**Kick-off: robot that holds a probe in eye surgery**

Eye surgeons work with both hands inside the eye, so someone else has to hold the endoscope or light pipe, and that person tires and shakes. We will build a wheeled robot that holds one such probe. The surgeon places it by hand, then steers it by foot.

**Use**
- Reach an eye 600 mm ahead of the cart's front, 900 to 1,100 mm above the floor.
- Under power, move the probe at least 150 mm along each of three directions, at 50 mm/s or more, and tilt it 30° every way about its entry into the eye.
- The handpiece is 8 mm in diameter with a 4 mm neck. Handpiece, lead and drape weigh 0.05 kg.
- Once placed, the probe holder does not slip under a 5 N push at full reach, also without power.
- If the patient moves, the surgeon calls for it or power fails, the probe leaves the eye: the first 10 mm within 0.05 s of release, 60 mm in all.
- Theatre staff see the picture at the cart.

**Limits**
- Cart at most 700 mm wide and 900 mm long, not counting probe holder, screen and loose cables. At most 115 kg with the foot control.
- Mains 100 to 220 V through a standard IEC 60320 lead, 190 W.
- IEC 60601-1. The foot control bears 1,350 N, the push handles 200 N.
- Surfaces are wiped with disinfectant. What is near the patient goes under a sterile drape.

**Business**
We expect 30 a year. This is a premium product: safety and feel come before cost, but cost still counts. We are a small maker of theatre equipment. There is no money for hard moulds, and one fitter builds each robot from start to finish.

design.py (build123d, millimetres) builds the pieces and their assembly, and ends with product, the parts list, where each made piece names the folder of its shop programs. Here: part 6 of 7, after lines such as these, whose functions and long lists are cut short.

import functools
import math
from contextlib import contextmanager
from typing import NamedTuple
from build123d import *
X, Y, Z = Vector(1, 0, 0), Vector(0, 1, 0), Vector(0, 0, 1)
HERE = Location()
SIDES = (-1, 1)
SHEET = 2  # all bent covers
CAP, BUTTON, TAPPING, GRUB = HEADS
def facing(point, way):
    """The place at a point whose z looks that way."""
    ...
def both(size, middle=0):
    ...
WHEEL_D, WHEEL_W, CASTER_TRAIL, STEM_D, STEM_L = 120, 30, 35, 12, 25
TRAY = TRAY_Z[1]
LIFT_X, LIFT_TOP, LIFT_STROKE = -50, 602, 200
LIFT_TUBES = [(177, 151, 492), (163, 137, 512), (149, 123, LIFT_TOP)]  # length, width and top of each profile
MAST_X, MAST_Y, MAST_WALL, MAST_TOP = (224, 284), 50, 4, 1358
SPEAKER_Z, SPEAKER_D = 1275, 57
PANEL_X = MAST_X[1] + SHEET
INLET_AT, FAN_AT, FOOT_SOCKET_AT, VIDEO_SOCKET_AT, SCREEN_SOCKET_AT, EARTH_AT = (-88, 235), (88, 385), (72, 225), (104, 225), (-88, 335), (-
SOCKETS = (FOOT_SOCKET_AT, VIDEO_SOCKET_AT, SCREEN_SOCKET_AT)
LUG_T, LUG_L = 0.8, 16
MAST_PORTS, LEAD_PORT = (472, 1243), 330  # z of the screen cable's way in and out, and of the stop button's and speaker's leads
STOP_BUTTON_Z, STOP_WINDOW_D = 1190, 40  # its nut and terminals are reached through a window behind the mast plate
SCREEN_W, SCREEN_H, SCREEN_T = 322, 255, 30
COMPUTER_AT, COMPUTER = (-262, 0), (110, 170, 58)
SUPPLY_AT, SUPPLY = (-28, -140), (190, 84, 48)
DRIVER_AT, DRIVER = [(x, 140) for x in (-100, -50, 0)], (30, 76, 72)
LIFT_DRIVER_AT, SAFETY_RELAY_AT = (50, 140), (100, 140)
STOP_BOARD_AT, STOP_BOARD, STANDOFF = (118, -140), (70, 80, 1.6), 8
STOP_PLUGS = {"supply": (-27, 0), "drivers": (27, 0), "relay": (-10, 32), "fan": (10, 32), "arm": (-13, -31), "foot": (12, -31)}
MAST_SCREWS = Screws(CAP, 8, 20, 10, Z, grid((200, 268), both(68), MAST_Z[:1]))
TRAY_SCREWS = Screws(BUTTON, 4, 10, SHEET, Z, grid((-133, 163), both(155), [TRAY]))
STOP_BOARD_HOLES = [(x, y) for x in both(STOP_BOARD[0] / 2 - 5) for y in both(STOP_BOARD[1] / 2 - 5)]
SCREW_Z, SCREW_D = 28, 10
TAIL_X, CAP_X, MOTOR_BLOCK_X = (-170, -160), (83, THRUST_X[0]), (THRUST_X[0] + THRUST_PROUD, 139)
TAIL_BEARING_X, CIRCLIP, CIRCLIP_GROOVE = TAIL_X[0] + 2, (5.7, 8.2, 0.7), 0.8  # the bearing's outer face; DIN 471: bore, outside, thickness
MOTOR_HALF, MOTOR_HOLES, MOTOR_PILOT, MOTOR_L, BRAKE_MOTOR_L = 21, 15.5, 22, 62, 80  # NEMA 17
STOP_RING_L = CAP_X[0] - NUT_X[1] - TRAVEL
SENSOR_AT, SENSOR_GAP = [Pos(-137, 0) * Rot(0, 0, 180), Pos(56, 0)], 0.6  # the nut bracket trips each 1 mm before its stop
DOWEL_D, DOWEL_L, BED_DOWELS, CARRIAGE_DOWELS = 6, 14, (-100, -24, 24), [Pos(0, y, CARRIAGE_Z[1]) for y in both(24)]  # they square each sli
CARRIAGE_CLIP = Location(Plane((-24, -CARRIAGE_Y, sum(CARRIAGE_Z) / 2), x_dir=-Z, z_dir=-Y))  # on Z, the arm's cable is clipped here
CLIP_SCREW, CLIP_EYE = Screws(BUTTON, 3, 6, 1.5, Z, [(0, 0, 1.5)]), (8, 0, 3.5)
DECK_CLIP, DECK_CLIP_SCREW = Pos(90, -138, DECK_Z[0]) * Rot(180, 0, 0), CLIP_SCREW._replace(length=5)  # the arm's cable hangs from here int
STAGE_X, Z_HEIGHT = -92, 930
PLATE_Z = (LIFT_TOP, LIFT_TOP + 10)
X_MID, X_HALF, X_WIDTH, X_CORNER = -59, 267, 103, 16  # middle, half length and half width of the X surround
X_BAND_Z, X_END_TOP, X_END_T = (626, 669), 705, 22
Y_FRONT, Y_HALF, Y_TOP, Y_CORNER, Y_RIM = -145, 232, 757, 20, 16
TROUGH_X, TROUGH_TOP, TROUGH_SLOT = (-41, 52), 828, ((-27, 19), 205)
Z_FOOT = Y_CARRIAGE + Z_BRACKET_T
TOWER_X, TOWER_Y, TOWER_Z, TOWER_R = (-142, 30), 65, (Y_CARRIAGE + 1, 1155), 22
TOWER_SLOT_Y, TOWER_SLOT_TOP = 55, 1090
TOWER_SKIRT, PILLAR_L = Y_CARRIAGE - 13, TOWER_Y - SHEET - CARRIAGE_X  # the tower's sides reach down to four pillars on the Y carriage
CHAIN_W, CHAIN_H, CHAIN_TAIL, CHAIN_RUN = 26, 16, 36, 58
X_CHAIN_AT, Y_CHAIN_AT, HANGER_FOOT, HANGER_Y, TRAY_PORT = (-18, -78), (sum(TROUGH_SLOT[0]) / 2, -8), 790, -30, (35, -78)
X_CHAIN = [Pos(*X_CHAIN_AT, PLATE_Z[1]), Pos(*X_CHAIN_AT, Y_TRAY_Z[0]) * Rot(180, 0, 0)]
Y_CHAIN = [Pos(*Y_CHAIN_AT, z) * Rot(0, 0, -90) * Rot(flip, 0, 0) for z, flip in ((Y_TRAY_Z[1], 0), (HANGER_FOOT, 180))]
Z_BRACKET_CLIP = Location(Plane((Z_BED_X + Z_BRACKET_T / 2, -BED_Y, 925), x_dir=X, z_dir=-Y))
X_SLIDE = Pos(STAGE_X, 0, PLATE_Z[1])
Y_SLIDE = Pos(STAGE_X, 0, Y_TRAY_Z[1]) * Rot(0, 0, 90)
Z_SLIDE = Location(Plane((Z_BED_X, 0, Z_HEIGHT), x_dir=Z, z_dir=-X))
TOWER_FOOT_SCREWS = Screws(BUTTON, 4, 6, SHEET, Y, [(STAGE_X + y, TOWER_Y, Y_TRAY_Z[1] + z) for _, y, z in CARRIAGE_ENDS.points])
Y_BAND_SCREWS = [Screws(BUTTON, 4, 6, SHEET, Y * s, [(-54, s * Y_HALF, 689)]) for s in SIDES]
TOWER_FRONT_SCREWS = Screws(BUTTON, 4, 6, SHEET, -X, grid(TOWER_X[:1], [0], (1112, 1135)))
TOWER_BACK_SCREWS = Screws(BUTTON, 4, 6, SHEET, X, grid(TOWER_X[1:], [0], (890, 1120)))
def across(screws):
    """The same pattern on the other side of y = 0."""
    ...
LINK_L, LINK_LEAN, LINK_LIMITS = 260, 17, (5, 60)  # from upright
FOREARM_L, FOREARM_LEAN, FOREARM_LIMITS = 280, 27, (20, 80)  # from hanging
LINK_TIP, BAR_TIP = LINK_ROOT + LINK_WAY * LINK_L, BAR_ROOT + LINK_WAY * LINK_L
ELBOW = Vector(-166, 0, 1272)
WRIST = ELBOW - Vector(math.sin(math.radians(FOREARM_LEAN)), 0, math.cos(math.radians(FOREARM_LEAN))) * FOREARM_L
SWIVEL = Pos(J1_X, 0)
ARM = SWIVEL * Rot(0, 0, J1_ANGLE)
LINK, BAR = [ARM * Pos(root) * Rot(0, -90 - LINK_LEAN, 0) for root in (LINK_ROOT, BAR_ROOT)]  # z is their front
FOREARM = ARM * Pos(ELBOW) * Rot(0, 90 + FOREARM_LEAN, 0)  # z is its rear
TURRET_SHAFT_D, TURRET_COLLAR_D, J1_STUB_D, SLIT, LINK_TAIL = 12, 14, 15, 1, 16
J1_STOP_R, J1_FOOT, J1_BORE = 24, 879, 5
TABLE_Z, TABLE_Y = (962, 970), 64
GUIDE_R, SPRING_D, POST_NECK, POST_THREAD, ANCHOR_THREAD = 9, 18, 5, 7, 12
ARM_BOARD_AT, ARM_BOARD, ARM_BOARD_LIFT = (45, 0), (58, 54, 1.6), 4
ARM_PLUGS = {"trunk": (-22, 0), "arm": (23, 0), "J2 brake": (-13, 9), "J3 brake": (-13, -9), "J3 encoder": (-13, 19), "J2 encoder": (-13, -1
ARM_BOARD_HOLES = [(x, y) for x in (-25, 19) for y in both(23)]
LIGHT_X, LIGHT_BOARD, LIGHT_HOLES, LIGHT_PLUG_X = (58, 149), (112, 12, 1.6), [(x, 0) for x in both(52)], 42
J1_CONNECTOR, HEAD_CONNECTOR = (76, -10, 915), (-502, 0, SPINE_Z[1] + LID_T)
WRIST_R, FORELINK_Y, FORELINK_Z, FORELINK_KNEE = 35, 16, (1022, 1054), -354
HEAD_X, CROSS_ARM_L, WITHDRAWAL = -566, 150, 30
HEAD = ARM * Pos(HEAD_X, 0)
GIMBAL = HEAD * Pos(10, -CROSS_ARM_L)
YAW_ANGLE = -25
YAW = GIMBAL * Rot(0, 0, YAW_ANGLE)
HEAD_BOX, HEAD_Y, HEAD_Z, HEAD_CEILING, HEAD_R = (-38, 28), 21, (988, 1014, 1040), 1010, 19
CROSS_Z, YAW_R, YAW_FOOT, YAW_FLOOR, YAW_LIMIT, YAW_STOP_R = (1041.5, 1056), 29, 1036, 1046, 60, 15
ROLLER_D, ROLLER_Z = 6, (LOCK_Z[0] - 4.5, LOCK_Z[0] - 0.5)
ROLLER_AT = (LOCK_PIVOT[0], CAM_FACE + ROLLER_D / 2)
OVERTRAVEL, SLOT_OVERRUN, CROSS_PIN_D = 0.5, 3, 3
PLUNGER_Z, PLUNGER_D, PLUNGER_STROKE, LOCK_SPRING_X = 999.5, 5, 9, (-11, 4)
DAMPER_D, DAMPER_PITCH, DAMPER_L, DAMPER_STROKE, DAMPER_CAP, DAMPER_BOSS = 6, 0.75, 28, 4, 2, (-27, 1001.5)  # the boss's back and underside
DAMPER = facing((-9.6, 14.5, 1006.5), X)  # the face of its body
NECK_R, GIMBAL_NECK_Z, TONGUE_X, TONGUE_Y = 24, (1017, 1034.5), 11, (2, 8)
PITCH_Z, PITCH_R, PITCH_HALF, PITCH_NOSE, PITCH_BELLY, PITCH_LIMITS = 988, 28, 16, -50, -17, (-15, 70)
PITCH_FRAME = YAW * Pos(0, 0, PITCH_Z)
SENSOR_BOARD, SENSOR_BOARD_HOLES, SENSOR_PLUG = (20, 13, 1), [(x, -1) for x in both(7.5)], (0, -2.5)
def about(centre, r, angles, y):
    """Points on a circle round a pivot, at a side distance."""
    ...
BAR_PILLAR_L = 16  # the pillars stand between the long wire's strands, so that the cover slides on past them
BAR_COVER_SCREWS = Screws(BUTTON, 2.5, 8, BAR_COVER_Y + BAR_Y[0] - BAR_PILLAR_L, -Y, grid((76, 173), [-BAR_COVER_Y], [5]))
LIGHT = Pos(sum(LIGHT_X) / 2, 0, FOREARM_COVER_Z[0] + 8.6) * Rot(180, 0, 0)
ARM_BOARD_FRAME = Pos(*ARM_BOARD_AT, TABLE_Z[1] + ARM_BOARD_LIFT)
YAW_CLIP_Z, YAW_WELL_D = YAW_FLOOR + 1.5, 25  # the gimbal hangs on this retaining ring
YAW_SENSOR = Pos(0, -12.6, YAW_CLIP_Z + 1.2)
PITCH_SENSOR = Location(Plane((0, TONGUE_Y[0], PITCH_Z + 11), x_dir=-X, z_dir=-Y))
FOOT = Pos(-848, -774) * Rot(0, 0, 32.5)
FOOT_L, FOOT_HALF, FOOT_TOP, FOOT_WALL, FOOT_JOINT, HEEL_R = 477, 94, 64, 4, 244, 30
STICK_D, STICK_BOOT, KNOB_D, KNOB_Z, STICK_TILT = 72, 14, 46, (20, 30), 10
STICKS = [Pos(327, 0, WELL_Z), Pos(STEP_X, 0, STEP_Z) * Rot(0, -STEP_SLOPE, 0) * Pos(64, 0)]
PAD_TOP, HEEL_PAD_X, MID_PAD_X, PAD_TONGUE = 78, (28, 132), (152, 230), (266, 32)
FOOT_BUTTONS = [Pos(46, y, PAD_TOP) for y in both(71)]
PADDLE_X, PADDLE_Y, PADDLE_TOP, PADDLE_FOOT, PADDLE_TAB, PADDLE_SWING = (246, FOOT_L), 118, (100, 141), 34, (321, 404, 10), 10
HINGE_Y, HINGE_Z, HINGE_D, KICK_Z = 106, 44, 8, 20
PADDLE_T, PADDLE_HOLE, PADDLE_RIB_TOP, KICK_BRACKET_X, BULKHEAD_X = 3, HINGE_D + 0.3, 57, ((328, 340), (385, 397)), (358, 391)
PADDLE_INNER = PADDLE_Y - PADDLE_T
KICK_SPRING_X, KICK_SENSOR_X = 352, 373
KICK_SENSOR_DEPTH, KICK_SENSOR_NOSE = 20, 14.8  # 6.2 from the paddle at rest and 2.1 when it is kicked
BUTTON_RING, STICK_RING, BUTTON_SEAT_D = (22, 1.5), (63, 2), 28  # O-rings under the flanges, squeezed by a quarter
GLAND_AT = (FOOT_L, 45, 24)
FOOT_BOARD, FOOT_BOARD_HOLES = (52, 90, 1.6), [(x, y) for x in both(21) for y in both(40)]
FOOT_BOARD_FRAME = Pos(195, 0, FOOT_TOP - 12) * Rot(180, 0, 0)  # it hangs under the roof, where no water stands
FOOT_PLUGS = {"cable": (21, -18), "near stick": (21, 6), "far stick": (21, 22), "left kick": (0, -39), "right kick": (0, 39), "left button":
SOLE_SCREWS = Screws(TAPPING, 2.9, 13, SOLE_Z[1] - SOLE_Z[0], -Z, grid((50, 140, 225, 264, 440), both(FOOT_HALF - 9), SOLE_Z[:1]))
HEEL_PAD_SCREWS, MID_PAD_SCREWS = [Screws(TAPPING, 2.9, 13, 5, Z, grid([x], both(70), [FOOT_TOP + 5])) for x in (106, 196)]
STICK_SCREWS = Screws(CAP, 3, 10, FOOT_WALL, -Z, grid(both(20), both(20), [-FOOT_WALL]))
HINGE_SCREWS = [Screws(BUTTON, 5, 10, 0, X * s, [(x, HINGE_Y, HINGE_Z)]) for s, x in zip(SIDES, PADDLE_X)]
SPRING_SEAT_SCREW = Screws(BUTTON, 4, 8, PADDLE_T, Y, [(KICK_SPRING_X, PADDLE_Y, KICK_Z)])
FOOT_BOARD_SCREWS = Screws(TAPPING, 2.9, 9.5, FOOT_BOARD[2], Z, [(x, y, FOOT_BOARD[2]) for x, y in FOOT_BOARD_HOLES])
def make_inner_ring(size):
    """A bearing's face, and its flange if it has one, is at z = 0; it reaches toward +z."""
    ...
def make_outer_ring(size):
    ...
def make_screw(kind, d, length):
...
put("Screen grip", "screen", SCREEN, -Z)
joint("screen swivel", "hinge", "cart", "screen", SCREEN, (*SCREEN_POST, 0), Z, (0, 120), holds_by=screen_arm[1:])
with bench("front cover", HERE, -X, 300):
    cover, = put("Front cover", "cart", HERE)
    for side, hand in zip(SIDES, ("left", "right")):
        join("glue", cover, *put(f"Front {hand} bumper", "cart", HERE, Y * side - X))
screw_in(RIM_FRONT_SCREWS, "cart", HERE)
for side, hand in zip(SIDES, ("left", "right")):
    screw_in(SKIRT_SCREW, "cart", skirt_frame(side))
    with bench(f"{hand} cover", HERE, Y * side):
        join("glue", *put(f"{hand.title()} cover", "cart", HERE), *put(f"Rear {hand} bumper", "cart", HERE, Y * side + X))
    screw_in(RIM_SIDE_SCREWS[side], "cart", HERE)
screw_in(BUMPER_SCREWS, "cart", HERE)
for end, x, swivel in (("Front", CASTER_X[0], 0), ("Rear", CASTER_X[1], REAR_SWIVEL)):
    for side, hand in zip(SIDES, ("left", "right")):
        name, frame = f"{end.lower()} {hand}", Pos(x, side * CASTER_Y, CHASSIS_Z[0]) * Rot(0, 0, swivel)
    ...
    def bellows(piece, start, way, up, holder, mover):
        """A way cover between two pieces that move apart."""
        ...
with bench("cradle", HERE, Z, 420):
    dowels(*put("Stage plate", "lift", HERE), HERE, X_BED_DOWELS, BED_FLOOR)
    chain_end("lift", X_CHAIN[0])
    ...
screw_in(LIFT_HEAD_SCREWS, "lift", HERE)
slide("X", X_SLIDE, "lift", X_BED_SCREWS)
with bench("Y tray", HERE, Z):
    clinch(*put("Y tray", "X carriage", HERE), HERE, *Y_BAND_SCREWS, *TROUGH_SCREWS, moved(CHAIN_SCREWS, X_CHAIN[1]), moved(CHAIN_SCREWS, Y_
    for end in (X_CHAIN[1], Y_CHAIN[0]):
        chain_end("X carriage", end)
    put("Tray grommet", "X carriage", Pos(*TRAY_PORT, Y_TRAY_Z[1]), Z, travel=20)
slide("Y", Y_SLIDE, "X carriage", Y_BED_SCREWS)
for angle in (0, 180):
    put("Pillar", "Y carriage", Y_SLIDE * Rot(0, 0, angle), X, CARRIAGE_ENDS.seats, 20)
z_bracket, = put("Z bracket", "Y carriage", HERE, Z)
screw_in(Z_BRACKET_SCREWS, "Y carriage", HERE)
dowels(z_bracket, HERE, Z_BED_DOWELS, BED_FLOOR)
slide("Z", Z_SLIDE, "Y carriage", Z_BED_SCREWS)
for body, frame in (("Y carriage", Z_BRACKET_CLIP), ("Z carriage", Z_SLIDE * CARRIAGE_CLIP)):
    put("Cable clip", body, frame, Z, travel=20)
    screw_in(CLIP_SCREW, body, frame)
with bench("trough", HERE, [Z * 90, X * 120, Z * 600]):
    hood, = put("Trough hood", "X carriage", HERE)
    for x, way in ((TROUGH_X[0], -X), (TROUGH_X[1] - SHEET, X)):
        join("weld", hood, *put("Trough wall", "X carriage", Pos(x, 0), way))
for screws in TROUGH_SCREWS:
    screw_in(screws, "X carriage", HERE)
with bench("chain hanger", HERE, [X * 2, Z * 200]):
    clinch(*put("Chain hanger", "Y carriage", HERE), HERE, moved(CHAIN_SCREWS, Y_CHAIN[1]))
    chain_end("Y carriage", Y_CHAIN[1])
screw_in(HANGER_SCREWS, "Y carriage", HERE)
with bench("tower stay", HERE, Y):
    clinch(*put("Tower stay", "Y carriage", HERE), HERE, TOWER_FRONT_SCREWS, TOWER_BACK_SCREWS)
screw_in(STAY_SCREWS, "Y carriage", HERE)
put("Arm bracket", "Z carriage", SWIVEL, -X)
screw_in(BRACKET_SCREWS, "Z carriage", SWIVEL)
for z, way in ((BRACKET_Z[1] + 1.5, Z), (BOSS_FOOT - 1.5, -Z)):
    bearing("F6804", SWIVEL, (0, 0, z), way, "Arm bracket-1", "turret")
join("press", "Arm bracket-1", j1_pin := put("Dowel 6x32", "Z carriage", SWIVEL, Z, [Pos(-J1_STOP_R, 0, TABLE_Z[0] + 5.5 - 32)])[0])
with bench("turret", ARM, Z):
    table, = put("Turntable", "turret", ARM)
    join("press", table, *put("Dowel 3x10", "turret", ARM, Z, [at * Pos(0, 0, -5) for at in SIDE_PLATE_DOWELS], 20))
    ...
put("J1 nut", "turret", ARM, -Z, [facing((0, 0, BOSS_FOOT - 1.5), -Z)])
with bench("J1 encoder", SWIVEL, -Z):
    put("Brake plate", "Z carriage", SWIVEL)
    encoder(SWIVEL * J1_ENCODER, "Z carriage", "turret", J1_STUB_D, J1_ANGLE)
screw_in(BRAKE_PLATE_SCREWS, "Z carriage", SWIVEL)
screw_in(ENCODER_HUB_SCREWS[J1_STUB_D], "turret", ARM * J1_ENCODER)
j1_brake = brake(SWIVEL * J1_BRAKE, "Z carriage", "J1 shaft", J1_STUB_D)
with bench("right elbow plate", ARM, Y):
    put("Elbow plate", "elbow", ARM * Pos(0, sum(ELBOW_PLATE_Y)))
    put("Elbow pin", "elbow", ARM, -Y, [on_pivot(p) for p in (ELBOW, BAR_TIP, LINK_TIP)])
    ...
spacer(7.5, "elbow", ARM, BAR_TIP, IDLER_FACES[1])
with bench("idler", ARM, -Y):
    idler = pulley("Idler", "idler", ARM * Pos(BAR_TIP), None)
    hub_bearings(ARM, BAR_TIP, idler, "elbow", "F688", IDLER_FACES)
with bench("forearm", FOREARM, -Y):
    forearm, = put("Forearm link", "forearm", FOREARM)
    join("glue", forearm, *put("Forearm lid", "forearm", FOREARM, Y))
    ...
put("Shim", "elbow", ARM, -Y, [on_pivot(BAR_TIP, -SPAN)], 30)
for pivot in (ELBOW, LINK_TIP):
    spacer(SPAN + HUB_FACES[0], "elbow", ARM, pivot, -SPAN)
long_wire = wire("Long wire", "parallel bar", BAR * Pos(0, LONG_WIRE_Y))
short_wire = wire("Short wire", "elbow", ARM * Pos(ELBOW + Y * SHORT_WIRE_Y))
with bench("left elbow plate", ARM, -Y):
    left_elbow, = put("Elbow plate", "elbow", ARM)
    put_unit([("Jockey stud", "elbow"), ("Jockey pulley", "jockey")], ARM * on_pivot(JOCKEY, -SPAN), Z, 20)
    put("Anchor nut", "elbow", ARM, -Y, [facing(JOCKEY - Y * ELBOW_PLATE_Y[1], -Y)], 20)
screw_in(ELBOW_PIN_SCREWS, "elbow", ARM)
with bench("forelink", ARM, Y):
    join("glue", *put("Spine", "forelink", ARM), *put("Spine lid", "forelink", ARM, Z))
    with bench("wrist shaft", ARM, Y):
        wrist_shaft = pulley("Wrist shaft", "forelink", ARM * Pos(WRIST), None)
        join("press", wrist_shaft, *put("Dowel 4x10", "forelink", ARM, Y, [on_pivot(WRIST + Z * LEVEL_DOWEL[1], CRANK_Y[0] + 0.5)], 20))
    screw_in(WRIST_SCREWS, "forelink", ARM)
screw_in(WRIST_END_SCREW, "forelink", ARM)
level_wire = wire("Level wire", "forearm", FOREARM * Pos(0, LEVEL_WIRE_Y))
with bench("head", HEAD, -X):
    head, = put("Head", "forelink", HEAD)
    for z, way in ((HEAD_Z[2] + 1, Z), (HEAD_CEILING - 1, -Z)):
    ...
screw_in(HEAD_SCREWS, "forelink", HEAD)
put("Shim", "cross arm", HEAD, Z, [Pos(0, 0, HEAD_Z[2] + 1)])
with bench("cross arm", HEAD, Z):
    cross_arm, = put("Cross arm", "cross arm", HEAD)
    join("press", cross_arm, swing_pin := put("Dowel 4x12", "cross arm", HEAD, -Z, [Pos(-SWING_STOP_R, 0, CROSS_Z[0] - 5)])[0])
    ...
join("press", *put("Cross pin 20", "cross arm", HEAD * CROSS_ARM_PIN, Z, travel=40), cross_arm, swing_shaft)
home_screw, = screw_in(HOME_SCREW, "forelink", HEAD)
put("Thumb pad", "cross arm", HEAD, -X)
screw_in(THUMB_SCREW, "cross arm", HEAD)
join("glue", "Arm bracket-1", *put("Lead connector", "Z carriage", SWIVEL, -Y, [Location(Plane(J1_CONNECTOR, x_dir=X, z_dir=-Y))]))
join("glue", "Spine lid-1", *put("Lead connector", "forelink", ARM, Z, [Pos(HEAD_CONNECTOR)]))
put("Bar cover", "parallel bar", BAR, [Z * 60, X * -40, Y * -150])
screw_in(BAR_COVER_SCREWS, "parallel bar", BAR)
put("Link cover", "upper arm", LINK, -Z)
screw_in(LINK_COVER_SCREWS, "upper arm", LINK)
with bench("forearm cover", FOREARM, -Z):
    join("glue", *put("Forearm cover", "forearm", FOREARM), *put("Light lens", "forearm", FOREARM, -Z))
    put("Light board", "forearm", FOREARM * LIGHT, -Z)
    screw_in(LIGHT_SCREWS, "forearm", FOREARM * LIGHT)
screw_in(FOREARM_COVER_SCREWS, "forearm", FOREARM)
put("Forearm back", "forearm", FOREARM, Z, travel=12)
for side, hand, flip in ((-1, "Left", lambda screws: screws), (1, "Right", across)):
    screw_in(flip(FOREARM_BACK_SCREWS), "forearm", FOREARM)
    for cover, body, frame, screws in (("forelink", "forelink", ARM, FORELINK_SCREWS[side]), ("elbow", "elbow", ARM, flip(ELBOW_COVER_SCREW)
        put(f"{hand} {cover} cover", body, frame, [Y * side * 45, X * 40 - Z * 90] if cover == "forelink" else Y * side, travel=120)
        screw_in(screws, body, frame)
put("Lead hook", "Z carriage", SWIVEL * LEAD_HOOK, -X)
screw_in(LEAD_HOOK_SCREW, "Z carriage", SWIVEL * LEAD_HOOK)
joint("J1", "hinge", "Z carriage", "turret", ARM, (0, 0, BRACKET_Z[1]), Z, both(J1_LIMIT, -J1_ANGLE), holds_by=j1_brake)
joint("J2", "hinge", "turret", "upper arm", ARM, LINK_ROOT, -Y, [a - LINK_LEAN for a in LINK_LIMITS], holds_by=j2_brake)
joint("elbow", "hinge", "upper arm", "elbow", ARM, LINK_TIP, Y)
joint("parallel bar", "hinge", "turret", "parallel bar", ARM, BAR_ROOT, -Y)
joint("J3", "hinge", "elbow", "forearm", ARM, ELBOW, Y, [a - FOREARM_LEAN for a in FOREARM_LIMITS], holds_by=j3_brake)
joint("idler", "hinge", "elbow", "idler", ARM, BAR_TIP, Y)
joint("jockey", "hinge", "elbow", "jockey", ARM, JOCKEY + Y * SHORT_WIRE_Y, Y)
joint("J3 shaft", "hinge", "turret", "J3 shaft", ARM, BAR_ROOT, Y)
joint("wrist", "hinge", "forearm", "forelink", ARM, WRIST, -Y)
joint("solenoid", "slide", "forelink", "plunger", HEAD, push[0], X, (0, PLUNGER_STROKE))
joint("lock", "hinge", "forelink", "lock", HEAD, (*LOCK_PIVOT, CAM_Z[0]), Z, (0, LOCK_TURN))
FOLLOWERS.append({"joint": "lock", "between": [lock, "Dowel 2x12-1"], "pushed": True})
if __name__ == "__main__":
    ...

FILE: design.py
    joint("withdrawal", "hinge", "forelink", "cross arm", HEAD, (0, 0, HEAD_Z[2]), Z, (-OVERTRAVEL, WITHDRAWAL), after={"solenoid": PLUNGER_STROKE}, holds_by=[roller, cam])
    joint("roller", "hinge", "lock", "roller", HEAD, (*ROLLER_AT, ROLLER_Z[0]), Z)
    joint("damper", "slide", "forelink", "damper", HEAD * DAMPER, (0, 0, 0), -Z, (0, DAMPER_STROKE))
    FOLLOWERS.append({"joint": "damper", "between": [damper_rod, cam], "pushed": True})  # its own light spring puts it out again
    SPRINGS.append({"copy": lock_spring, "from": ["forelink", spot(HEAD, push[0])], "to": ["plunger", spot(HEAD, push[1])]})
    SPRINGS.append({"copy": withdrawal_spring, "from": ["forelink", spot(HEAD, pull[0])], "to": ["cross arm", spot(HEAD, pull[1])]})
    joint("yaw", "hinge", "cross arm", "yaw", GIMBAL, (0, 0, YAW_FOOT), Z, both(YAW_LIMIT, -YAW_ANGLE), holds_by="load")  # the trocar steers the probe
    joint("pitch", "hinge", "yaw", "pitch", PITCH_FRAME, (0, 0, 0), -Y, PITCH_LIMITS, holds_by="load")
    for name, pair in (("J1", (j1_pin, table)), ("J2", (j2_pin, left)), ("J3", (j3_pin, left_elbow)), ("yaw", (yaw_pin, cross_arm)), ("pitch", (right_half, neck))):
        for value in next(j["range"] for j in JOINTS if j["name"] == name):
            stop(name, value, *pair)
    stop("withdrawal", -OVERTRAVEL, swing_pin, home_screw)
    stop("withdrawal", WITHDRAWAL, swing_pin, head)


    with bench("tower", HERE, Z, 450):
        tower, = put("Tower hood", "Y carriage", HERE)
        join("weld", tower, *put("Tower front", "Y carriage", HERE, -X), *put("Tower back", "Y carriage", HERE, X))
    for screws in (TOWER_FOOT_SCREWS, across(TOWER_FOOT_SCREWS), TOWER_FRONT_SCREWS, TOWER_BACK_SCREWS):
        screw_in(screws, "Y carriage", HERE)
    with bench("Y band", HERE, -X):
        band, rims = *put("Y band", "X carriage", HERE), put("Y rim", "X carriage", HERE, Z, [Pos(0, 0, Y_TOP - 8) * Rot(flip, 0, 0) for flip in (180, 0)])
        join("glue", band, *rims)
    for screws in Y_BAND_SCREWS:
        screw_in(screws, "X carriage", HERE)
    bellows("Front X bellows", (X_MID - X_HALF + X_END_T, 0, X_BAND_Z[1]), X, Z, "Y band-1", end_blocks[0])
    bellows("Rear X bellows", (X_MID + X_HALF - X_END_T, 0, X_BAND_Z[1]), -X, Z, end_blocks[1], "Trough wall-2")
    for side, y_rim in zip(SIDES, rims):
        bellows("Y bellows", (STAGE_X, side * TOWER_Y, Y_TOP - 8), Y * side, Z, tower, y_rim)
        bellows("Slot bellows", (sum(TROUGH_SLOT[0]) / 2, side * TROUGH_SLOT[1], TROUGH_TOP - 6), Y * -side, Z, hood, tower)
    bellows("Lower Z bellows", (TOWER_X[0] + 7, 0, Z_FOOT), Z, -X, "Z bracket-1", "Left drum cover-1")
    bellows("Upper Z bellows", (TOWER_X[0] + 7, 0, TOWER_SLOT_TOP), -Z, -X, "Tower front-1", "Left drum cover-1")

    made(STEEL, WHITE, "Sole")
    made(NYLON, WHITE, "Heel housing", "Toe housing")
    made(NYLON, "#303134 plastic", "Heel pad", "Middle pad")
    made(STEEL, WHITE, "Left paddle", "Right paddle", "Paddle rib")
    made(STAINLESS, "stainless steel", "Hinge rod")
    made("stainless steel 304", "stainless steel", "Paddle spring")
    made("foam", "black rubber", "Foot gasket")
    made("FR4", "green", "Foot board")
    bought("Rubber foot", "self-adhesive rubber foot 30 x 3", "black rubber", 2, material="rubber")
    STICK = "sealed two-axis Hall foot joystick with boot, self-centring, 5 V"
    bought("Stick base", STICK, "black rubber", 130, threads=threads(STICK_SCREWS))
    bought("Stick knob", STICK, BLACK, 30)
    FOOT_BUTTON = "sealed momentary push button M22, 24 V"
    bought("Button body", FOOT_BUTTON, "#ecece4 plastic", 20, threads=[{"male": True, "d": 22, "pitch": 1, "from": [0, 0, 0], "to": [0, 0, -26]}])
    bought("Button cap", FOOT_BUTTON, "#ecece4 plastic", 5)
    bought("Kick sensor", "inductive proximity sensor M12 x 1 with sealing washer, 4 mm range, normally closed, 24 V 0.2 A", "nickel", 18, threads=[{"male": True, "d": 12, "pitch": 1, "from": [0, 0, 0], "to": [0, 0, -KICK_SENSOR_DEPTH]}])
    bought("Sensor nut", "panel nut M12 x 1", "nickel", 3, threads=[{"male": False, "d": 12, "pitch": 1, "from": [0, 0, 0], "to": [0, 0, 4]}])
    bought("Gland", "cable gland M16 x 1 with sealing washer, for 8 mm cable", BLACK, 6, threads=[{"male": True, "d": 16, "pitch": 1, "from": [0, 0, 0], "to": [0, 0, -10]}])
    bought("Spring nut", "ISO4032 M4")
    for name, (bore, cord) in (("Button ring", BUTTON_RING), ("Stick ring", STICK_RING)):
        bought(name, f"ORING {bore}x{cord}", "black rubber", material="rubber EPDM")

    with bench("foot controller", FOOT, Z, 200):
        toe, = put("Toe housing", "cart", FOOT)
        join("glue", toe, *put("Heel housing", "cart", FOOT, -X))
        put("Foot board", "cart", FOOT * FOOT_BOARD_FRAME, Z)
        screw_in(FOOT_BOARD_SCREWS, "cart", FOOT * FOOT_BOARD_FRAME)
        for name, stick in zip(("near stick", "far stick"), STICKS):
            put("Stick ring", "cart", FOOT * stick, Z, [Pos(0, 0, -0.375 * STICK_RING[1])])
            put_unit([("Stick base", "cart"), ("Stick knob", name)], FOOT * stick, Z)
            screw_in(STICK_SCREWS, "cart", FOOT * stick)
            joint(name, "ball", "cart", name, FOOT * stick, (0, 0, 0), Z, both(STICK_TILT), holds_by="hand")  # sticks and buttons are worked by foot, and spring back by themselves
        put("Button ring", "cart", FOOT, Z, [button * Pos(0, 0, -0.375 * BUTTON_RING[1]) for button in FOOT_BUTTONS])
        for piece, screws in (("Heel pad", HEEL_PAD_SCREWS), ("Middle pad", MID_PAD_SCREWS)):
            put(piece, "cart", FOOT, Z)
            screw_in(screws, "cart", FOOT)
        put("Gland", "cart", FOOT, X, [facing(GLAND_AT, X)])
        put("Socket nut", "cart", FOOT, [X * -10, Z * -60], [facing(Vector(GLAND_AT) - X * FOOT_WALL, -X)])
        for side, hand, button, flip in zip(SIDES, ("right", "left"), FOOT_BUTTONS, (across, lambda screws: screws)):
            put_unit([("Button body", "cart"), ("Button cap", f"{hand} button")], FOOT * button, Z)
            put("Button nut", "cart", FOOT * button, [Z * -23, Y * side * -30, Z * -60], [facing((0, 0, FOOT_TOP - FOOT_WALL - PAD_TOP), -Z)])
            joint(f"{hand} button", "slide", "cart", f"{hand} button", FOOT * button, (0, 0, 0), -Z, (0, 2), holds_by="hand")
            wall, body = Vector(KICK_SENSOR_X, side * FOOT_HALF, KICK_Z), f"{hand} paddle"
            put("Kick sensor", "cart", FOOT, Y * side, [facing(wall, Y * side)])
            put("Sensor nut", "cart", FOOT, [Y * side * -KICK_SENSOR_DEPTH, Z * -60], [facing(wall - Y * side * FOOT_WALL, Y * -side)])
            ends = [(KICK_SPRING_X, side * y, KICK_Z) for y in (FOOT_HALF, PADDLE_INNER)]
            spring, = put("Paddle spring", "cart", FOOT, Y * side, [facing(ends[0], Y * side)])
            with bench(body, FOOT, Y * side):
                paddle, = put(body.capitalize(), body, FOOT)
                for x in (PADDLE_TAB[0] + PADDLE_T / 2, PADDLE_TAB[1] - PADDLE_T / 2):  # a fillet weld on its inner side
                    join("weld", paddle, *put("Paddle rib", body, FOOT, Y * -side, [Pos(x, 0) * Rot(0, 0, 90 - 90 * side)]))
                screw_in(flip(SPRING_SEAT_SCREW), body, FOOT)
                put("Spring nut", body, FOOT, Y * -side, [facing(ends[1], Y * -side)])
            put("Hinge rod", body, FOOT, X, [facing((PADDLE_X[0], side * HINGE_Y, HINGE_Z), X)], 260)
            for screws in HINGE_SCREWS:
                screw_in(flip(screws), body, FOOT)
            joint(body, "hinge", "cart", body, FOOT, (PADDLE_X[0], side * HINGE_Y, HINGE_Z), X * -side, (0, PADDLE_SWING))
            SPRINGS.append({"copy": spring, "from": ["cart", spot(FOOT, ends[0])], "to": [body, spot(FOOT, ends[1])]})
            for value in (0, PADDLE_SWING):
                stop(body, value, paddle, toe)
        with bench("sole", FOOT, -Z):
            sole, = put("Sole", "cart", FOOT)
            join("glue", sole, *put("Foot gasket", "cart", FOOT, Z))
            join("glue", sole, *put("Rubber foot", "cart", FOOT, -Z, [Pos(x, y) for x in (45, FOOT_JOINT, FOOT_L - 35) for y in both(52)]))
        screw_in(SOLE_SCREWS, "cart", FOOT)

    def on_cart(*points):
        return run("cart", HERE, *points)


    def terminal(size, middle, x=0, y=0, way=Z):
        """A terminal on top of a box on the tray."""
        return [(middle[0] + x, middle[1] + y, TRAY + size[2]), way]


    def stop_terminal(plug, way=Z):
        return [Vector(*STOP_BOARD_AT, TRAY + STANDOFF + STOP_BOARD[2]) + STOP_PLUGS[plug], way]


    def arm_terminal(plug, way=-Z):
        return [ARM_BOARD_FRAME.position + Vector(*ARM_PLUGS[plug], ARM_BOARD[2]), way]


    def foot_terminal(plug, way=Z):
        return run("cart", FOOT * FOOT_BOARD_FRAME, [(*FOOT_PLUGS[plug], FOOT_BOARD[2]), way])


    def bow(start, end, high):
        """A cable that rises from one terminal, runs level and comes down on another."""
        a, b = Vector(start[0]), Vector(end[0])
        way = Vector((b - a).X, (b - a).Y).normalized()
        return on_cart(start, *[[Vector(p.X, p.Y, high) + way * s * 22, way] for p, s in ((a, 1), (b, -1))], [end[0], -Z])


    def up_the_duct(start, y, lane):
        """From a terminal, through a hanging loop for the lift, and up through the stage plate."""
        x, side = Vector(start[0]).X, math.copysign(1, Vector(start[0]).Y)
        return on_cart(start, (x + 22, side * lane, 285), (60, side * lane, 280), (82, side * (lane / 2 + 34), 235), (92, y + side * 25, 190), (106, y, 172)) + run("lift", HERE, [(123, y, 215), Z], [(123, y, PLATE_Z[0] - 12), Z])


    def chain(ends, fixed, moving, y=0):
        """The way through a cable chain, from its fixed bracket's mouth to its moving one's."""
        z, r = CHAIN_H / 2, ((ends[1].position - ends[0].position).length - CHAIN_H) / 2
        return run(fixed, ends[0], [(0, y, z), -X], [(-CHAIN_RUN, y, z), -X]) + run(moving, ends[1], [(-CHAIN_RUN - r, -y, z + r), -Z], [(-CHAIN_RUN, -y, z), X], [(0, -y, z), X])


    def through_x(y):
        """Along the stage plate, through the X chain, and up into the trough."""
        lane = X_CHAIN_AT[1] + y
        return run("lift", HERE, [(104, (lane - 60) / 2, 622), -X], [(CHAIN_TAIL + X_CHAIN_AT[0], lane, 618), -X]) + chain(X_CHAIN, "lift", "X carriage", y) + run("X carriage", HERE, [(CHAIN_TAIL + X_CHAIN_AT[0], lane, 665), X], [(TRAY_PORT[0], TRAY_PORT[1] + 0.9 * y, 678), Z])


    def through_y(y):
        """Through the Y chain in the trough, and up into the tower."""
        x, tail = Y_CHAIN_AT[0] + y, Y_CHAIN_AT[1] - CHAIN_TAIL
        return run("X carriage", HERE, (20, -76 + y, 696), [(x, tail, 684), Y]) + chain(Y_CHAIN, "X carriage", "Y carriage", y) + run("Y carriage", HERE, [(x, tail + 2, 783), -Y], [(x, -57, 800), Z], [(x, -57, 832), Z])


    INLET = (PANEL_X - 52, *INLET_AT)
    cable(7, on_cart([INLET, -X], (220, -80, 240), (190, -82, 255), (130, -120, 270), (75, -165, 255), terminal(SUPPLY, SUPPLY_AT, 85, -28, -Z)))
    for lug, *points in zip(lugs, ([Vector(INLET) - Z * 15, -X], [Vector(MAST_SCREWS.points[0]) + Z * 8, Z], [Vector(TRAY_SCREWS.points[2]) + Z * 2, Z]), ((222, -98, 206), (212, -66, 182), (185, -148, 188)), ((262, -120, 194), (262, -57, 189), (262, -110, 166))):
        cable(3, on_cart(*points), run("cart", lug, [(LUG_L, 0, 2.25), -X]), finish="#7fa832 plastic")
    cable(5, bow(terminal(SUPPLY, SUPPLY_AT, 80, 0), stop_terminal("supply"), 245)[:2] + on_cart(stop_terminal("supply", -Z)))
    cable(5, on_cart(terminal(SUPPLY, SUPPLY_AT, -85, 20), (-140, -100, 258), (-190, -72, 262), terminal(COMPUTER, COMPUTER_AT, 45, -70, -Z)))
    cable(5, on_cart(stop_terminal("drivers"), (155, -120, 225), (170, -60, 232), (170, 90, 250), (160, 160, 272), (125, 168, 275), terminal(DRIVER, SAFETY_RELAY_AT, 6, 28, -Z)))
    cable(3, on_cart(stop_terminal("relay"), (122, -98, 210), (160, -70, 220), (162, 80, 240), (150, 128, 268), (120, 135, 270), terminal(DRIVER, SAFETY_RELAY_AT, 0, 0, -Z)))
    cable(3, on_cart(terminal(COMPUTER, COMPUTER_AT, 28, 50), (-205, 90, 285), (-140, 140, 296), (60, 148, 296), terminal(DRIVER, SAFETY_RELAY_AT, -6, 12, -Z)))
    DRIVERS = [SAFETY_RELAY_AT, LIFT_DRIVER_AT, *reversed(DRIVER_AT)]
    for a, b in zip(DRIVERS, DRIVERS[1:]):  # power and bus pass from driver to driver
        cable(5, on_cart(terminal(DRIVER, a, -6, 28), [((a[0] + b[0]) / 2, a[1] + 28, TRAY + DRIVER[2] + 19), -X], terminal(DRIVER, b, 6, 28, -Z)))
    cable(4, on_cart(terminal(COMPUTER, COMPUTER_AT, 45, 70), (-190, 110, 265), (-135, 160, 272), terminal(DRIVER, DRIVER_AT[0], -6, 28, -Z)))
    cable(6, on_cart(terminal(DRIVER, LIFT_DRIVER_AT, 0, -25), (56, 100, 262), (60, 85, 240), (60, 55, 205), [(LIFT_X + LIFT_TUBES[0][0] / 2, 40, 195), -X]))
    cable(3, on_cart([(MAST_X[1] - 10, FAN_AT[0], FAN_AT[1] - 30), -Z], (255, 80, 325), (190, 40, 290), (176, -60, 250), (150, -105, 220), stop_terminal("fan", -Z)))

    cable(3, on_cart([(MAST_X[1] - 32, 0, STOP_BUTTON_Z), -X], (247, -12, 1175), (245, -25, 1100), (240, -25, 400), (236, -4, 342), [(MAST_X[0], -2, LEAD_PORT), -X], (195, 30, 312), (165, 100, 292), (120, 114, 278), terminal(DRIVER, SAFETY_RELAY_AT, 0, -25, -Z)))
    cable(2.5, on_cart([(MAST_X[0] + 20, 0, SPEAKER_Z), X], (256, 18, 1262), (250, 30, 1200), (240, 25, 400), (236, 5, 342), [(MAST_X[0], 2.5, LEAD_PORT), -X], (190, 50, 325), (150, 92, 320), (-140, 88, 310), (-205, 55, 270), terminal(COMPUTER, COMPUTER_AT, 45, 50, -Z)))
    cable(6, on_cart([(PANEL_X - 22, *FOOT_SOCKET_AT), -X], (225, 70, 228), (192, 30, 236), (184, -70, 236), (165, -150, 232), (140, -170, 218), stop_terminal("foot", -Z)))
    for k, (y, z) in enumerate(SOCKETS[1:], 1):
        side, high = math.copysign(1, y), 330 + 12 * k
        cable(6, on_cart([(PANEL_X - 22, y, z), -X], (225, side * 78, (z + high) / 2), (180, side * 86, high), (-130, side * 86, high), (-200, side * 66, high - 35), terminal(COMPUTER, COMPUTER_AT, 15 - 18 * k, side * 70, -Z)))
    SCREEN_LOOP = [(348, -28, 1240), (432, -140, 1255), (415, -228, 1262), (315, -247, 1262)]  # 500 from mast to screen, of which the swivel needs 480
    cable(14, on_cart([(PANEL_X + 3, *SCREEN_SOCKET_AT), X], (380, -75, 315), (430, -40, 355), (405, -15, 410), (350, 0, 458), [(MAST_X[1] + 8, 0, MAST_PORTS[0]), -X], [(238, 0, MAST_PORTS[0] + 55), Z], [(238, 0, MAST_PORTS[1] - 55), Z], [(MAST_X[1] + 6, 0, MAST_PORTS[1]), X], *SCREEN_LOOP) + run("screen", SCREEN, [(SCREEN_T, 90, -90), -X]))
    FLOOR_RUN = [(-358, -392), (-296, -360), (-217, -379), (-125, -425), (-17, -511), (97, -598), (232, -633), (397, -612), (592, -488), (730, -328), (787, -163), (783, 11), (730, 125), (620, 160)]
    cable(8, foot_terminal("cable"), run("cart", FOOT, (226, 22, 24), (260, 33, 16), (325, 38, 15), (400, 38, 16), [Vector(GLAND_AT) - X * 12, X], [Vector(GLAND_AT) + X * 22, X]), on_cart(*[(x, y, 4) for x, y in FLOOR_RUN], (480, 110, 60), (380, 75, 195), [(PANEL_X + 3, *FOOT_SOCKET_AT), -X]))
    for k, (stick, name) in enumerate(zip(STICKS, ("near stick", "far stick"))):
        cable(3, run("cart", FOOT * stick, [(-20, -5, -26), -X]), run("cart", FOOT, *[(410, -20, 56), (402, -32, 30), (380, -36, 22), (300, -36, 24)] * k, (250, -10 - 14 * k, 24), (226, -12 - 10 * k, 28)), foot_terminal(name, -Z))
    for side, hand, button in zip(SIDES, ("right", "left"), FOOT_BUTTONS):
        cable(3, run("cart", FOOT * button, [(0, 0, -40), -Z]), run("cart", FOOT, (70, side * 55, 20), (150, side * 30, 22)), foot_terminal(f"{hand} button", -Z))
        cable(3, run("cart", FOOT, [(KICK_SENSOR_X, side * (FOOT_HALF - KICK_SENSOR_DEPTH), KICK_Z), Y * -side], (368, side * 58, 20), (350, side * 50, 20), (260, side * 52, 20), (210, side * 46, 26)), foot_terminal(f"{hand} kick", -Z))

    # Stage: each motor's cable takes its encoder, and its slide's two limit sensors
    for ends, fixed, moving in ((X_CHAIN, "lift", "X carriage"), (Y_CHAIN, "X carriage", "Y carriage")):
        cable(CHAIN_H - 1, chain(ends, fixed, moving), finish=BLACK)
    MOTOR_BACK = MOTOR_BLOCK_X[1] + MOTOR_L
    cable(5, up_the_duct(terminal(DRIVER, DRIVER_AT[2], 0, -25), 10, 100), run("lift", HERE, (125, 8, 622)), run("lift", X_SLIDE, [(MOTOR_BACK, 8, SCREW_Z), -X]))
    cable(5, up_the_duct(terminal(DRIVER, DRIVER_AT[1], 0, -25), -40, 110), through_x(5.5), run("X carriage", HERE, [(36, -55, 694), Y], (36, 20, 681), [(30, 180, 684), Y], [(-25, 215, 686), -X], (-50, 216, 686), (-78, 222, 696)), run("X carriage", Y_SLIDE, [(MOTOR_BACK, 0, SCREW_Z), -X]))
    cable(5, up_the_duct(terminal(DRIVER, DRIVER_AT[0], 0, -25), -50, 120), through_x(0), through_y(3), run("Y carriage", HERE, (-6, -40, 960), (-16, -30, 1060)), run("Y carriage", Z_SLIDE, [(MOTOR_BACK - 8, -8, SCREW_Z - MOTOR_HALF), Z]))
    for body, frame in (("lift", X_SLIDE), ("X carriage", Y_SLIDE), ("Y carriage", Z_SLIDE)):
        for side, sensor in zip((1, -1), SENSOR_AT):
            x, lane = sensor.position.X, side * 25.5
            floor = [[(x + 22, lane, 8.5), X], [(66, lane, 8.5), X]] if x < 0 else [(x + 14, lane - side * 3, 9)]
            cable(2.5, run(body, frame, [(x, side * 4, 9.5), Y * side], *floor, (83, lane, 15), (98, lane, 22), (160, lane * 1.1, 24), [(178, side * MOTOR_HALF, SCREW_Z), Y * -side]))

    # Arm: one trunk to the J1 bracket, and on through the hollow shaft. From its clip under the deck it hangs in a loop of 690, of which the lift needs 560 at most.
    cable(5, on_cart(stop_terminal("arm"), (102, -168, 300), [(98, -162, 420), Z]), run("cart", DECK_CLIP, [CLIP_EYE, -Y]), on_cart([(98, -114, 420), -Z], (100, -104, 300), (103, -96, 215), (112, -78, 185)),
          up_the_duct(stop_terminal("arm"), -60, 100)[-2:], through_x(-5.5), through_y(-3),
          run("Y carriage", HERE, [(-9, -52, 935), Z], [(-28, -49, 956), -X]), run("Y carriage", Z_BRACKET_CLIP, [CLIP_EYE, -Y]), run("Y carriage", HERE, [(-47, -52, 865), -Z]),  # it hangs in a loop between two clips
          run("Z carriage", HERE, [(-79, -55, 832), -X], [(-110, -54, 865), Z]), run("Z carriage", Z_SLIDE * CARRIAGE_CLIP, [CLIP_EYE, Y]), run("Z carriage", HERE, (-116, -53, 925), (-129, -46, Z_HEIGHT), (-146, -32, 926)), run("Z carriage", SWIVEL, (175, -22, 912), (150, -16, 911), [Vector(J1_CONNECTOR) + (10, -3.5, 0), -X]))
    cable(4, run("Z carriage", SWIVEL, [Vector(J1_CONNECTOR) + (-10, -3.5, -1), -X], (50, -14, 902), (37, -6, 881), (14, 0, 869), [(0, 0, J1_FOOT + 1), Z]), run("turret", ARM, [(0, 0, TABLE_Z[1]), Z], [(12, 0, 987), X], arm_terminal("trunk")))
    for points in (((48, -20, 905), (34, -17, 899), (21.7, -12.5, 899)), ((46, -19, 916), (26, -19, 915), (12, -7.2, 914))):  # J1's brake and encoder
        cable(3, run("Z carriage", SWIVEL, [Vector(J1_CONNECTOR) + (-10, -5.5, points[0][2] / 4 - 227.5), -X], *points))
    for plug, side, lane, *way in (("J2 brake", 1, 9, (22, 43, 1006.3), (27, 43, 996)), ("J3 encoder", 1, 14, (-28, 40, 1004.4), (-22, 46, 984), (8, 47, 982)), ("J3 brake", -1, 9, (-2.3, -43, 1000.5), (14, -45, 992)), ("J2 encoder", -1, 14, (16.7, -40, 1030.8), (31, -44, 1018), (32, -44, 996))):
        cable(3, run("turret", ARM, *way, [(lane + 14, side * 32, 988), Y * -side], (lane + 17, side * (lane + 9), 988), arm_terminal(plug)))
    LANE, LOOP_R = 3, 22  # the arm's cable passes each pivot on the outside of its bend, clear of the hub, so that reaching out slackens it
    cable(3, run("turret", ARM, arm_terminal("arm", Z), (66, LANE, 1005), (56, LANE, 1040), (34, LANE, 1064)), run("upper arm", LINK, (46, LANE, -17), (70, LANE, -16.5), (140, LANE, -16.5), (LINK_L - 20, LANE, -16.5)),
          run("elbow", ARM, *about(LINK_TIP, 18, (15, 60), LANE), (-84, LANE, 1297), (-140, LANE, 1296), *about(ELBOW, 23, [100], LANE)), run("forearm", FOREARM, (4, LANE, -22), (34, LANE, -17)), run("forearm", FOREARM * LIGHT, [(-LIGHT_PLUG_X, 0, 0), Z]))
    cable(3, run("forearm", FOREARM * LIGHT, [(LIGHT_PLUG_X, 0, 0), -Z]), run("forearm", FOREARM, (158, 2.2, -12), (186, 2.2, 10), (222, LANE, 19), (FOREARM_L - 24, LANE, 17)),
          run("forelink", ARM, *about(WRIST, LOOP_R, [-25], LANE), *about(WRIST, LOOP_R, [-65], -3), *about(WRIST, LOOP_R, [-110], -11), (WRIST.X - 28, -15, 1018), (WRIST.X - 40, -14.5, 1037), (FORELINK_KNEE, -7, 1045.5), (-380, -2, 1045), (-470, 0, 1044.5), [Vector(HEAD_CONNECTOR) + (10, 0, 3.5), -X]))
    HEAD_LEADS = [run("forelink", ARM, [Vector(HEAD_CONNECTOR) + (-10, y, 4), -X]) for y in (-2.5, 0, 2.5)]
    for shift, colour in ((-0.6, "#c0281e plastic"), (0.6, "black rubber")):  # the solenoid's leads
        cable(1, HEAD_LEADS[0], run("forelink", HEAD, (43, shift - 6, 1044), (35, shift - 9, 1041.5), [(28, shift - 10, 1037.5), -X], [(22.5, shift - 10, 1031), -Z], [(22.5, shift - 10.5, 1018), -Z], [(16, shift - 12, 1011.5), -X], (-3, shift - 12, 1011.5), [(-11, shift - 12, 1008.5), -X]), finish=colour)
    for lead, shift, end in zip(HEAD_LEADS[1:], (-1, 1), (run("cross arm", GIMBAL, (-8, 10, 1051), (-11, -2, 1053)) + run("cross arm", GIMBAL * YAW_SENSOR, [(*SENSOR_PLUG, 1), -Z]), run("cross arm", GIMBAL, (0.5, 6, 1054.5)) + run("yaw", YAW, [(0, 0, YAW_CLIP_Z + 3), -Z], [(0, 0, GIMBAL_NECK_Z[0]), -Z], (0, -2, PITCH_Z + 21)) + run("yaw", YAW * PITCH_SENSOR, (*SENSOR_PLUG, 1)))):
        cable(1.5, lead, run("cross arm", HEAD, (22, shift - 1, 1046), (11.5 - shift, -12, 1047), (10 + shift, -45, 1047.5)), run("cross arm", GIMBAL, (shift, 24, 1049.6)), end)

    assembly = Compound(children=[
        AT["Chassis"][0] * make_chassis(),  # Chassis-1
        *copies("Stem nut", make_nut(STEM_D, 18, 18)),  # Stem nut
        AT["Floor lock"][0] * make_floor_lock(),  # Floor lock-1
        *copies("Tray rail", make_tray_rail()),  # Tray rail
        *copies("Cap screw M5x20", make_screw(CAP, 5, 20)),  # Cap screw M5x20
        AT["Tray"][0] * make_tray(),  # Tray-1
        *copies("Clinch nut M4", make_clinch_nut(4)),  # Clinch nut M4
        *copies("Standoff", make_ring(3, 4.2, STANDOFF + SHEET)),  # Standoff
        AT["Stop board"][0] * make_board(STOP_BOARD, STOP_BOARD_HOLES),  # Stop board-1
        *copies("Button screw M3x6", make_screw(BUTTON, 3, 6)),  # Button screw M3x6
        AT["Computer"][0] * make_box(COMPUTER, 11),  # Computer-1
        *copies("Button screw M4x6", make_screw(BUTTON, 4, 6)),  # Button screw M4x6
        AT["Power supply"][0] * make_box(SUPPLY, 15),  # Power supply-1
        *copies("Stepper driver", make_box(DRIVER)),  # Stepper driver
        AT["Lift driver"][0] * make_box(DRIVER),  # Lift driver-1
        AT["Safety relay"][0] * make_box(DRIVER),  # Safety relay-1
        *copies("Button screw M4x10", make_screw(BUTTON, 4, 10)),  # Button screw M4x10
        *copies("Post", make_post()),  # Post
        *copies("Cap screw M6x25", make_screw(CAP, 6, 25)),  # Cap screw M6x25
        *copies("Skirt bracket", make_skirt_bracket()),  # Skirt bracket
        *copies("Cap screw M4x10", make_screw(CAP, 4, 10)),  # Cap screw M4x10
        AT["Mast"][0] * make_mast(),  # Mast-1
        AT["Mast foot"][0] * make_mast_foot(),  # Mast foot-1
        *copies("Handle", make_handle()),  # Handle
        *copies("Cap screw M8x20", make_screw(CAP, 8, 20)),  # Cap screw M8x20
        AT["Deck"][0] * make_deck(),  # Deck-1
        *copies("Button screw M5x16", make_screw(BUTTON, 5, 16)),  # Button screw M5x16
        AT["Button screw M3x5"][0] * make_screw(BUTTON, 3, 5),  # Button screw M3x5-1
        AT["Lift base"][0] * make_lift_base(),  # Lift base-1
        AT["Lift ram"][0] * make_lift_ram(),  # Lift ram-1
        *copies("Cap screw M8x25", make_screw(CAP, 8, 25)),  # Cap screw M8x25
        AT["Rear panel"][0] * make_rear_panel(),  # Rear panel-1
        *copies("Clinch nut M3", make_clinch_nut(3)),  # Clinch nut M3
        AT["Mains inlet"][0] * make_inlet(),  # Mains inlet-1
        *copies("Button screw M3x8", make_screw(BUTTON, 3, 8)),  # Button screw M3x8
        AT["Fan"][0] * make_fan(),  # Fan-1
        *copies("Socket", make_socket()),  # Socket
        *copies("Socket nut", make_nut(16, 19, 3)),  # Socket nut
        AT["Earth stud"][0] * make_earth_stud(),  # Earth stud-1
        *copies("Earth washer", make_ring(4.3, 8, 0.5)),  # Earth washer
        *copies("Earth lug", make_earth_lug()),  # Earth lug
        *copies("Earth nut", make_nut(4, 7, 3.2)),  # Earth nut
        *copies("Button screw M4x8", make_screw(BUTTON, 4, 8)),  # Button screw M4x8
        AT["Stop button"][0] * make_stop_button(),  # Stop button-1
        *copies("Button nut", make_nut(22, 27, 4)),  # Button nut
        *copies("Grommet", make_grommet(MAST_WALL)),  # Grommet
        AT["Mast plate"][0] * make_mast_plate(),  # Mast plate-1
        AT["Speaker"][0] * make_speaker(),  # Speaker-1
        AT["Mast cap"][0] * make_mast_cap(),  # Mast cap-1
        *copies("Tapping screw 2.9x13", make_screw(TAPPING, 2.9, 13)),  # Tapping screw 2.9x13
        AT["Hook plate"][0] * make_hook_plate(),  # Hook plate-1
        *copies("Hook", make_hook()),  # Hook
        AT["Screen bracket"][0] * make_screen_bracket(),  # Screen bracket-1
        AT["Screen arm"][0] * make_screen_arm(),  # Screen arm-1
        AT["Screen head"][0] * make_screen_head(),  # Screen head-1
        AT["Screen case"][0] * make_screen_case(),  # Screen case-1
        AT["Screen bezel"][0] * make_screen_bezel(),  # Screen bezel-1
        AT["Screen glass"][0] * make_screen_glass(),  # Screen glass-1
        AT["Screen grip"][0] * make_screen_grip(),  # Screen grip-1
        AT["Front cover"][0] * make_front_cover(),  # Front cover-1
        AT["Front left bumper"][0] * make_bumper(0, -1),  # Front left bumper-1
        AT["Front right bumper"][0] * make_bumper(0, 1),  # Front right bumper-1
        AT["Left cover"][0] * make_side_cover(-1),  # Left cover-1
        AT["Rear left bumper"][0] * make_bumper(1, -1),  # Rear left bumper-1
        AT["Right cover"][0] * make_side_cover(1),  # Right cover-1
        AT["Rear right bumper"][0] * make_bumper(1, 1),  # Rear right bumper-1
        *copies("Tapping screw 2.9x19", make_screw(TAPPING, 2.9, 19)),  # Tapping screw 2.9x19
        *copies("Front caster stem", make_caster_stem()),  # Front caster stem
        *copies("Front caster fork", make_caster_fork(False)),  # Front caster fork
        *copies("Front wheel hub", make_wheel_hub()),  # Front wheel hub
        *copies("Front tyre", make_tyre()),  # Front tyre
        *copies("Brake pedal", make_brake_pedal()),  # Brake pedal
        *copies("Rear caster stem", make_caster_stem()),  # Rear caster stem
        *copies("Rear caster fork", make_caster_fork(True)),  # Rear caster fork
        *copies("Rear wheel hub", make_wheel_hub()),  # Rear wheel hub
        *copies("Rear tyre", make_tyre()),  # Rear tyre
        AT["Stage plate"][0] * make_stage_plate(),  # Stage plate-1
        *copies("Dowel 6x14", make_pin(DOWEL_D, DOWEL_L)),  # Dowel 6x14
        *copies("Chain bracket", make_chain_bracket()),  # Chain bracket
        AT["Duct"][0] * make_duct(),  # Duct-1
        *copies("Cap screw M4x12", make_screw(CAP, 4, 12)),  # Cap screw M4x12
        *copies("X band", make_x_band()),  # X band
        *copies("End block", make_end_block()),  # End block
        *copies("Tapping screw 2.9x9.5", make_screw(TAPPING, 2.9, 9.5)),  # Tapping screw 2.9x9.5
        AT["Cradle pan"][0] * make_cradle_pan(),  # Cradle pan-1
        *copies("Cradle side", make_cradle_side()),  # Cradle side
        *copies("Button screw M4x12", make_screw(BUTTON, 4, 12)),  # Button screw M4x12
        *copies("Bed", make_bed()),  # Bed
        *copies("Cap screw M5x14", make_screw(CAP, 5, 14)),  # Cap screw M5x14
        *copies("Limit sensor", make_limit_sensor()),  # Limit sensor
        *copies("Ball screw", make_ball_screw()),  # Ball screw
        *copies("Ball nut", make_ball_nut()),  # Ball nut
        *copies("Nut bracket", make_nut_bracket()),  # Nut bracket
        *copies("Cap screw M3x12", make_screw(CAP, 3, 12)),  # Cap screw M3x12
        *copies("Motor block", make_motor_block()),  # Motor block
        *copies("Bearing 719 inner ring", make_inner_ring("719")),  # Bearing 719 inner ring
        *copies("Bearing 719 outer ring", make_outer_ring("719")),  # Bearing 719 outer ring
        *copies("Bearing cap", make_bearing_cap()),  # Bearing cap
        *copies("Stop ring", make_ring(12, 22, STOP_RING_L)),  # Stop ring
        *copies("Locknut", make_locknut()),  # Locknut
        *copies("Coupling", make_coupling()),  # Coupling
        *copies("Motor", make_motor(MOTOR_L)),  # Motor
        *copies("Motor rotor", make_motor_rotor()),  # Motor rotor
        *copies("Cap screw M3x60", make_screw(CAP, 3, 60)),  # Cap screw M3x60
        *copies("Set screw M3x6", make_screw(GRUB, 3, 6)),  # Set screw M3x6
        *copies("Tail block", make_tail_block()),  # Tail block
        *copies("Bearing 686 inner ring", make_inner_ring("686")),  # Bearing 686 inner ring
        *copies("Bearing 686 outer ring", make_outer_ring("686")),  # Bearing 686 outer ring
        *copies("Circlip", make_ring(*CIRCLIP)),  # Circlip
        *copies("Cap screw M3x14", make_screw(CAP, 3, 14)),  # Cap screw M3x14
        *copies("Rail", make_rail()),  # Rail
        *copies("Guide block", make_guide_block()),  # Guide block
        *copies("Cap screw M3x10", make_screw(CAP, 3, 10)),  # Cap screw M3x10
        *copies("Carriage", make_carriage()),  # Carriage
        *copies("Cap screw M3x8", make_screw(CAP, 3, 8)),  # Cap screw M3x8
        AT["Y tray"][0] * make_y_tray(),  # Y tray-1
        AT["Tray grommet"][0] * make_grommet(SHEET),  # Tray grommet-1
        *copies("Cap screw M5x16", make_screw(CAP, 5, 16)),  # Cap screw M5x16
        *copies("Pillar", make_pillar(4, 7, PILLAR_L)),  # Pillar
        AT["Z bracket"][0] * make_z_bracket(),  # Z bracket-1
        AT["Brake motor"][0] * make_motor(BRAKE_MOTOR_L),  # Brake motor-1
        AT["Brake motor rotor"][0] * make_motor_rotor(),  # Brake motor rotor-1
        *copies("Cable clip", make_cable_clip()),  # Cable clip
        AT["Trough hood"][0] * make_trough_hood(),  # Trough hood-1
        *copies("Trough wall", make_trough_wall()),  # Trough wall
        AT["Chain hanger"][0] * make_chain_hanger(),  # Chain hanger-1
        AT["Y band"][0] * make_y_band(),  # Y band-1
        *copies("Y rim", make_y_rim()),  # Y rim
        AT["Tower stay"][0] * make_tower_stay(),  # Tower stay-1
        AT["Arm bracket"][0] * make_arm_bracket(),  # Arm bracket-1
        *copies("Bearing F6804 inner ring", make_inner_ring("F6804")),  # Bearing F6804 inner ring
        *copies("Bearing F6804 outer ring", make_outer_ring("F6804")),  # Bearing F6804 outer ring
        *copies("Dowel 6x32", make_pin(6, 32)),  # Dowel 6x32
        AT["Turntable"][0] * make_turntable(),  # Turntable-1
        *copies("Dowel 3x10", make_pin(3, 10)),  # Dowel 3x10

        AT["J1 shaft"][0] * make_j1_shaft(),  # J1 shaft-1
        AT["Cable bush"][0] * make_cable_bush(),  # Cable bush-1
        *copies("Board spacer", make_ring(2.7, 5, ARM_BOARD_LIFT)),  # Board spacer
        AT["Arm board"][0] * make_board(ARM_BOARD, ARM_BOARD_HOLES, 2.7),  # Arm board-1
        *copies("Cap screw M2.5x12", make_screw(CAP, 2.5, 12)),  # Cap screw M2.5x12
        *copies("Side plate", make_side_plate()),  # Side plate
        *copies("Bearing F688 inner ring", make_inner_ring("F688")),  # Bearing F688 inner ring
        *copies("Bearing F688 outer ring", make_outer_ring("F688")),  # Bearing F688 outer ring
        *copies("Anchor post", make_spring_post(ANCHOR_THREAD)),  # Anchor post
        *copies("Anchor nut", make_lock_nut()),  # Anchor nut
        *copies("Bearing F6801 inner ring", make_inner_ring("F6801")),  # Bearing F6801 inner ring
        *copies("Bearing F6801 outer ring", make_outer_ring("F6801")),  # Bearing F6801 outer ring
        AT["J2 shaft"][0] * make_j2_shaft(),  # J2 shaft-1
        AT["J3 shaft"][0] * make_j3_shaft(),  # J3 shaft-1
        *copies("Key 4", make_key(TURRET_SHAFT_D)),  # Key 4
        AT["Main link"][0] * make_main_link(),  # Main link-1
        *copies("Bearing F608 inner ring", make_inner_ring("F608")),  # Bearing F608 inner ring
        *copies("Bearing F608 outer ring", make_outer_ring("F608")),  # Bearing F608 outer ring
        *copies("Spacer 15.5", make_spacer(15.5)),  # Spacer 15.5
        *copies("Guide stud", make_guide_stud()),  # Guide stud
        *copies("Guide pulley", make_guide_pulley()),  # Guide pulley
        *copies("Spring post", make_spring_post(POST_THREAD)),  # Spring post
        AT["J2 spring"][0] * make_balance_spring(J2_SPRING),  # J2 spring-1
        AT["Parallel bar"][0] * make_parallel_bar(),  # Parallel bar-1
        *copies("Bar pillar", make_pillar(BAR_COVER_SCREWS.d, 4, BAR_PILLAR_L)),  # Bar pillar
        AT["Base pulley"][0] * make_base_pulley(),  # Base pulley-1
        AT["J2 spacer"][0] * make_j2_spacer(),  # J2 spacer-1
        AT["Spacer 11"][0] * make_spacer(11),  # Spacer 11-1
        *copies("Brake field", make_brake_field(TURRET_SHAFT_D)),  # Brake field
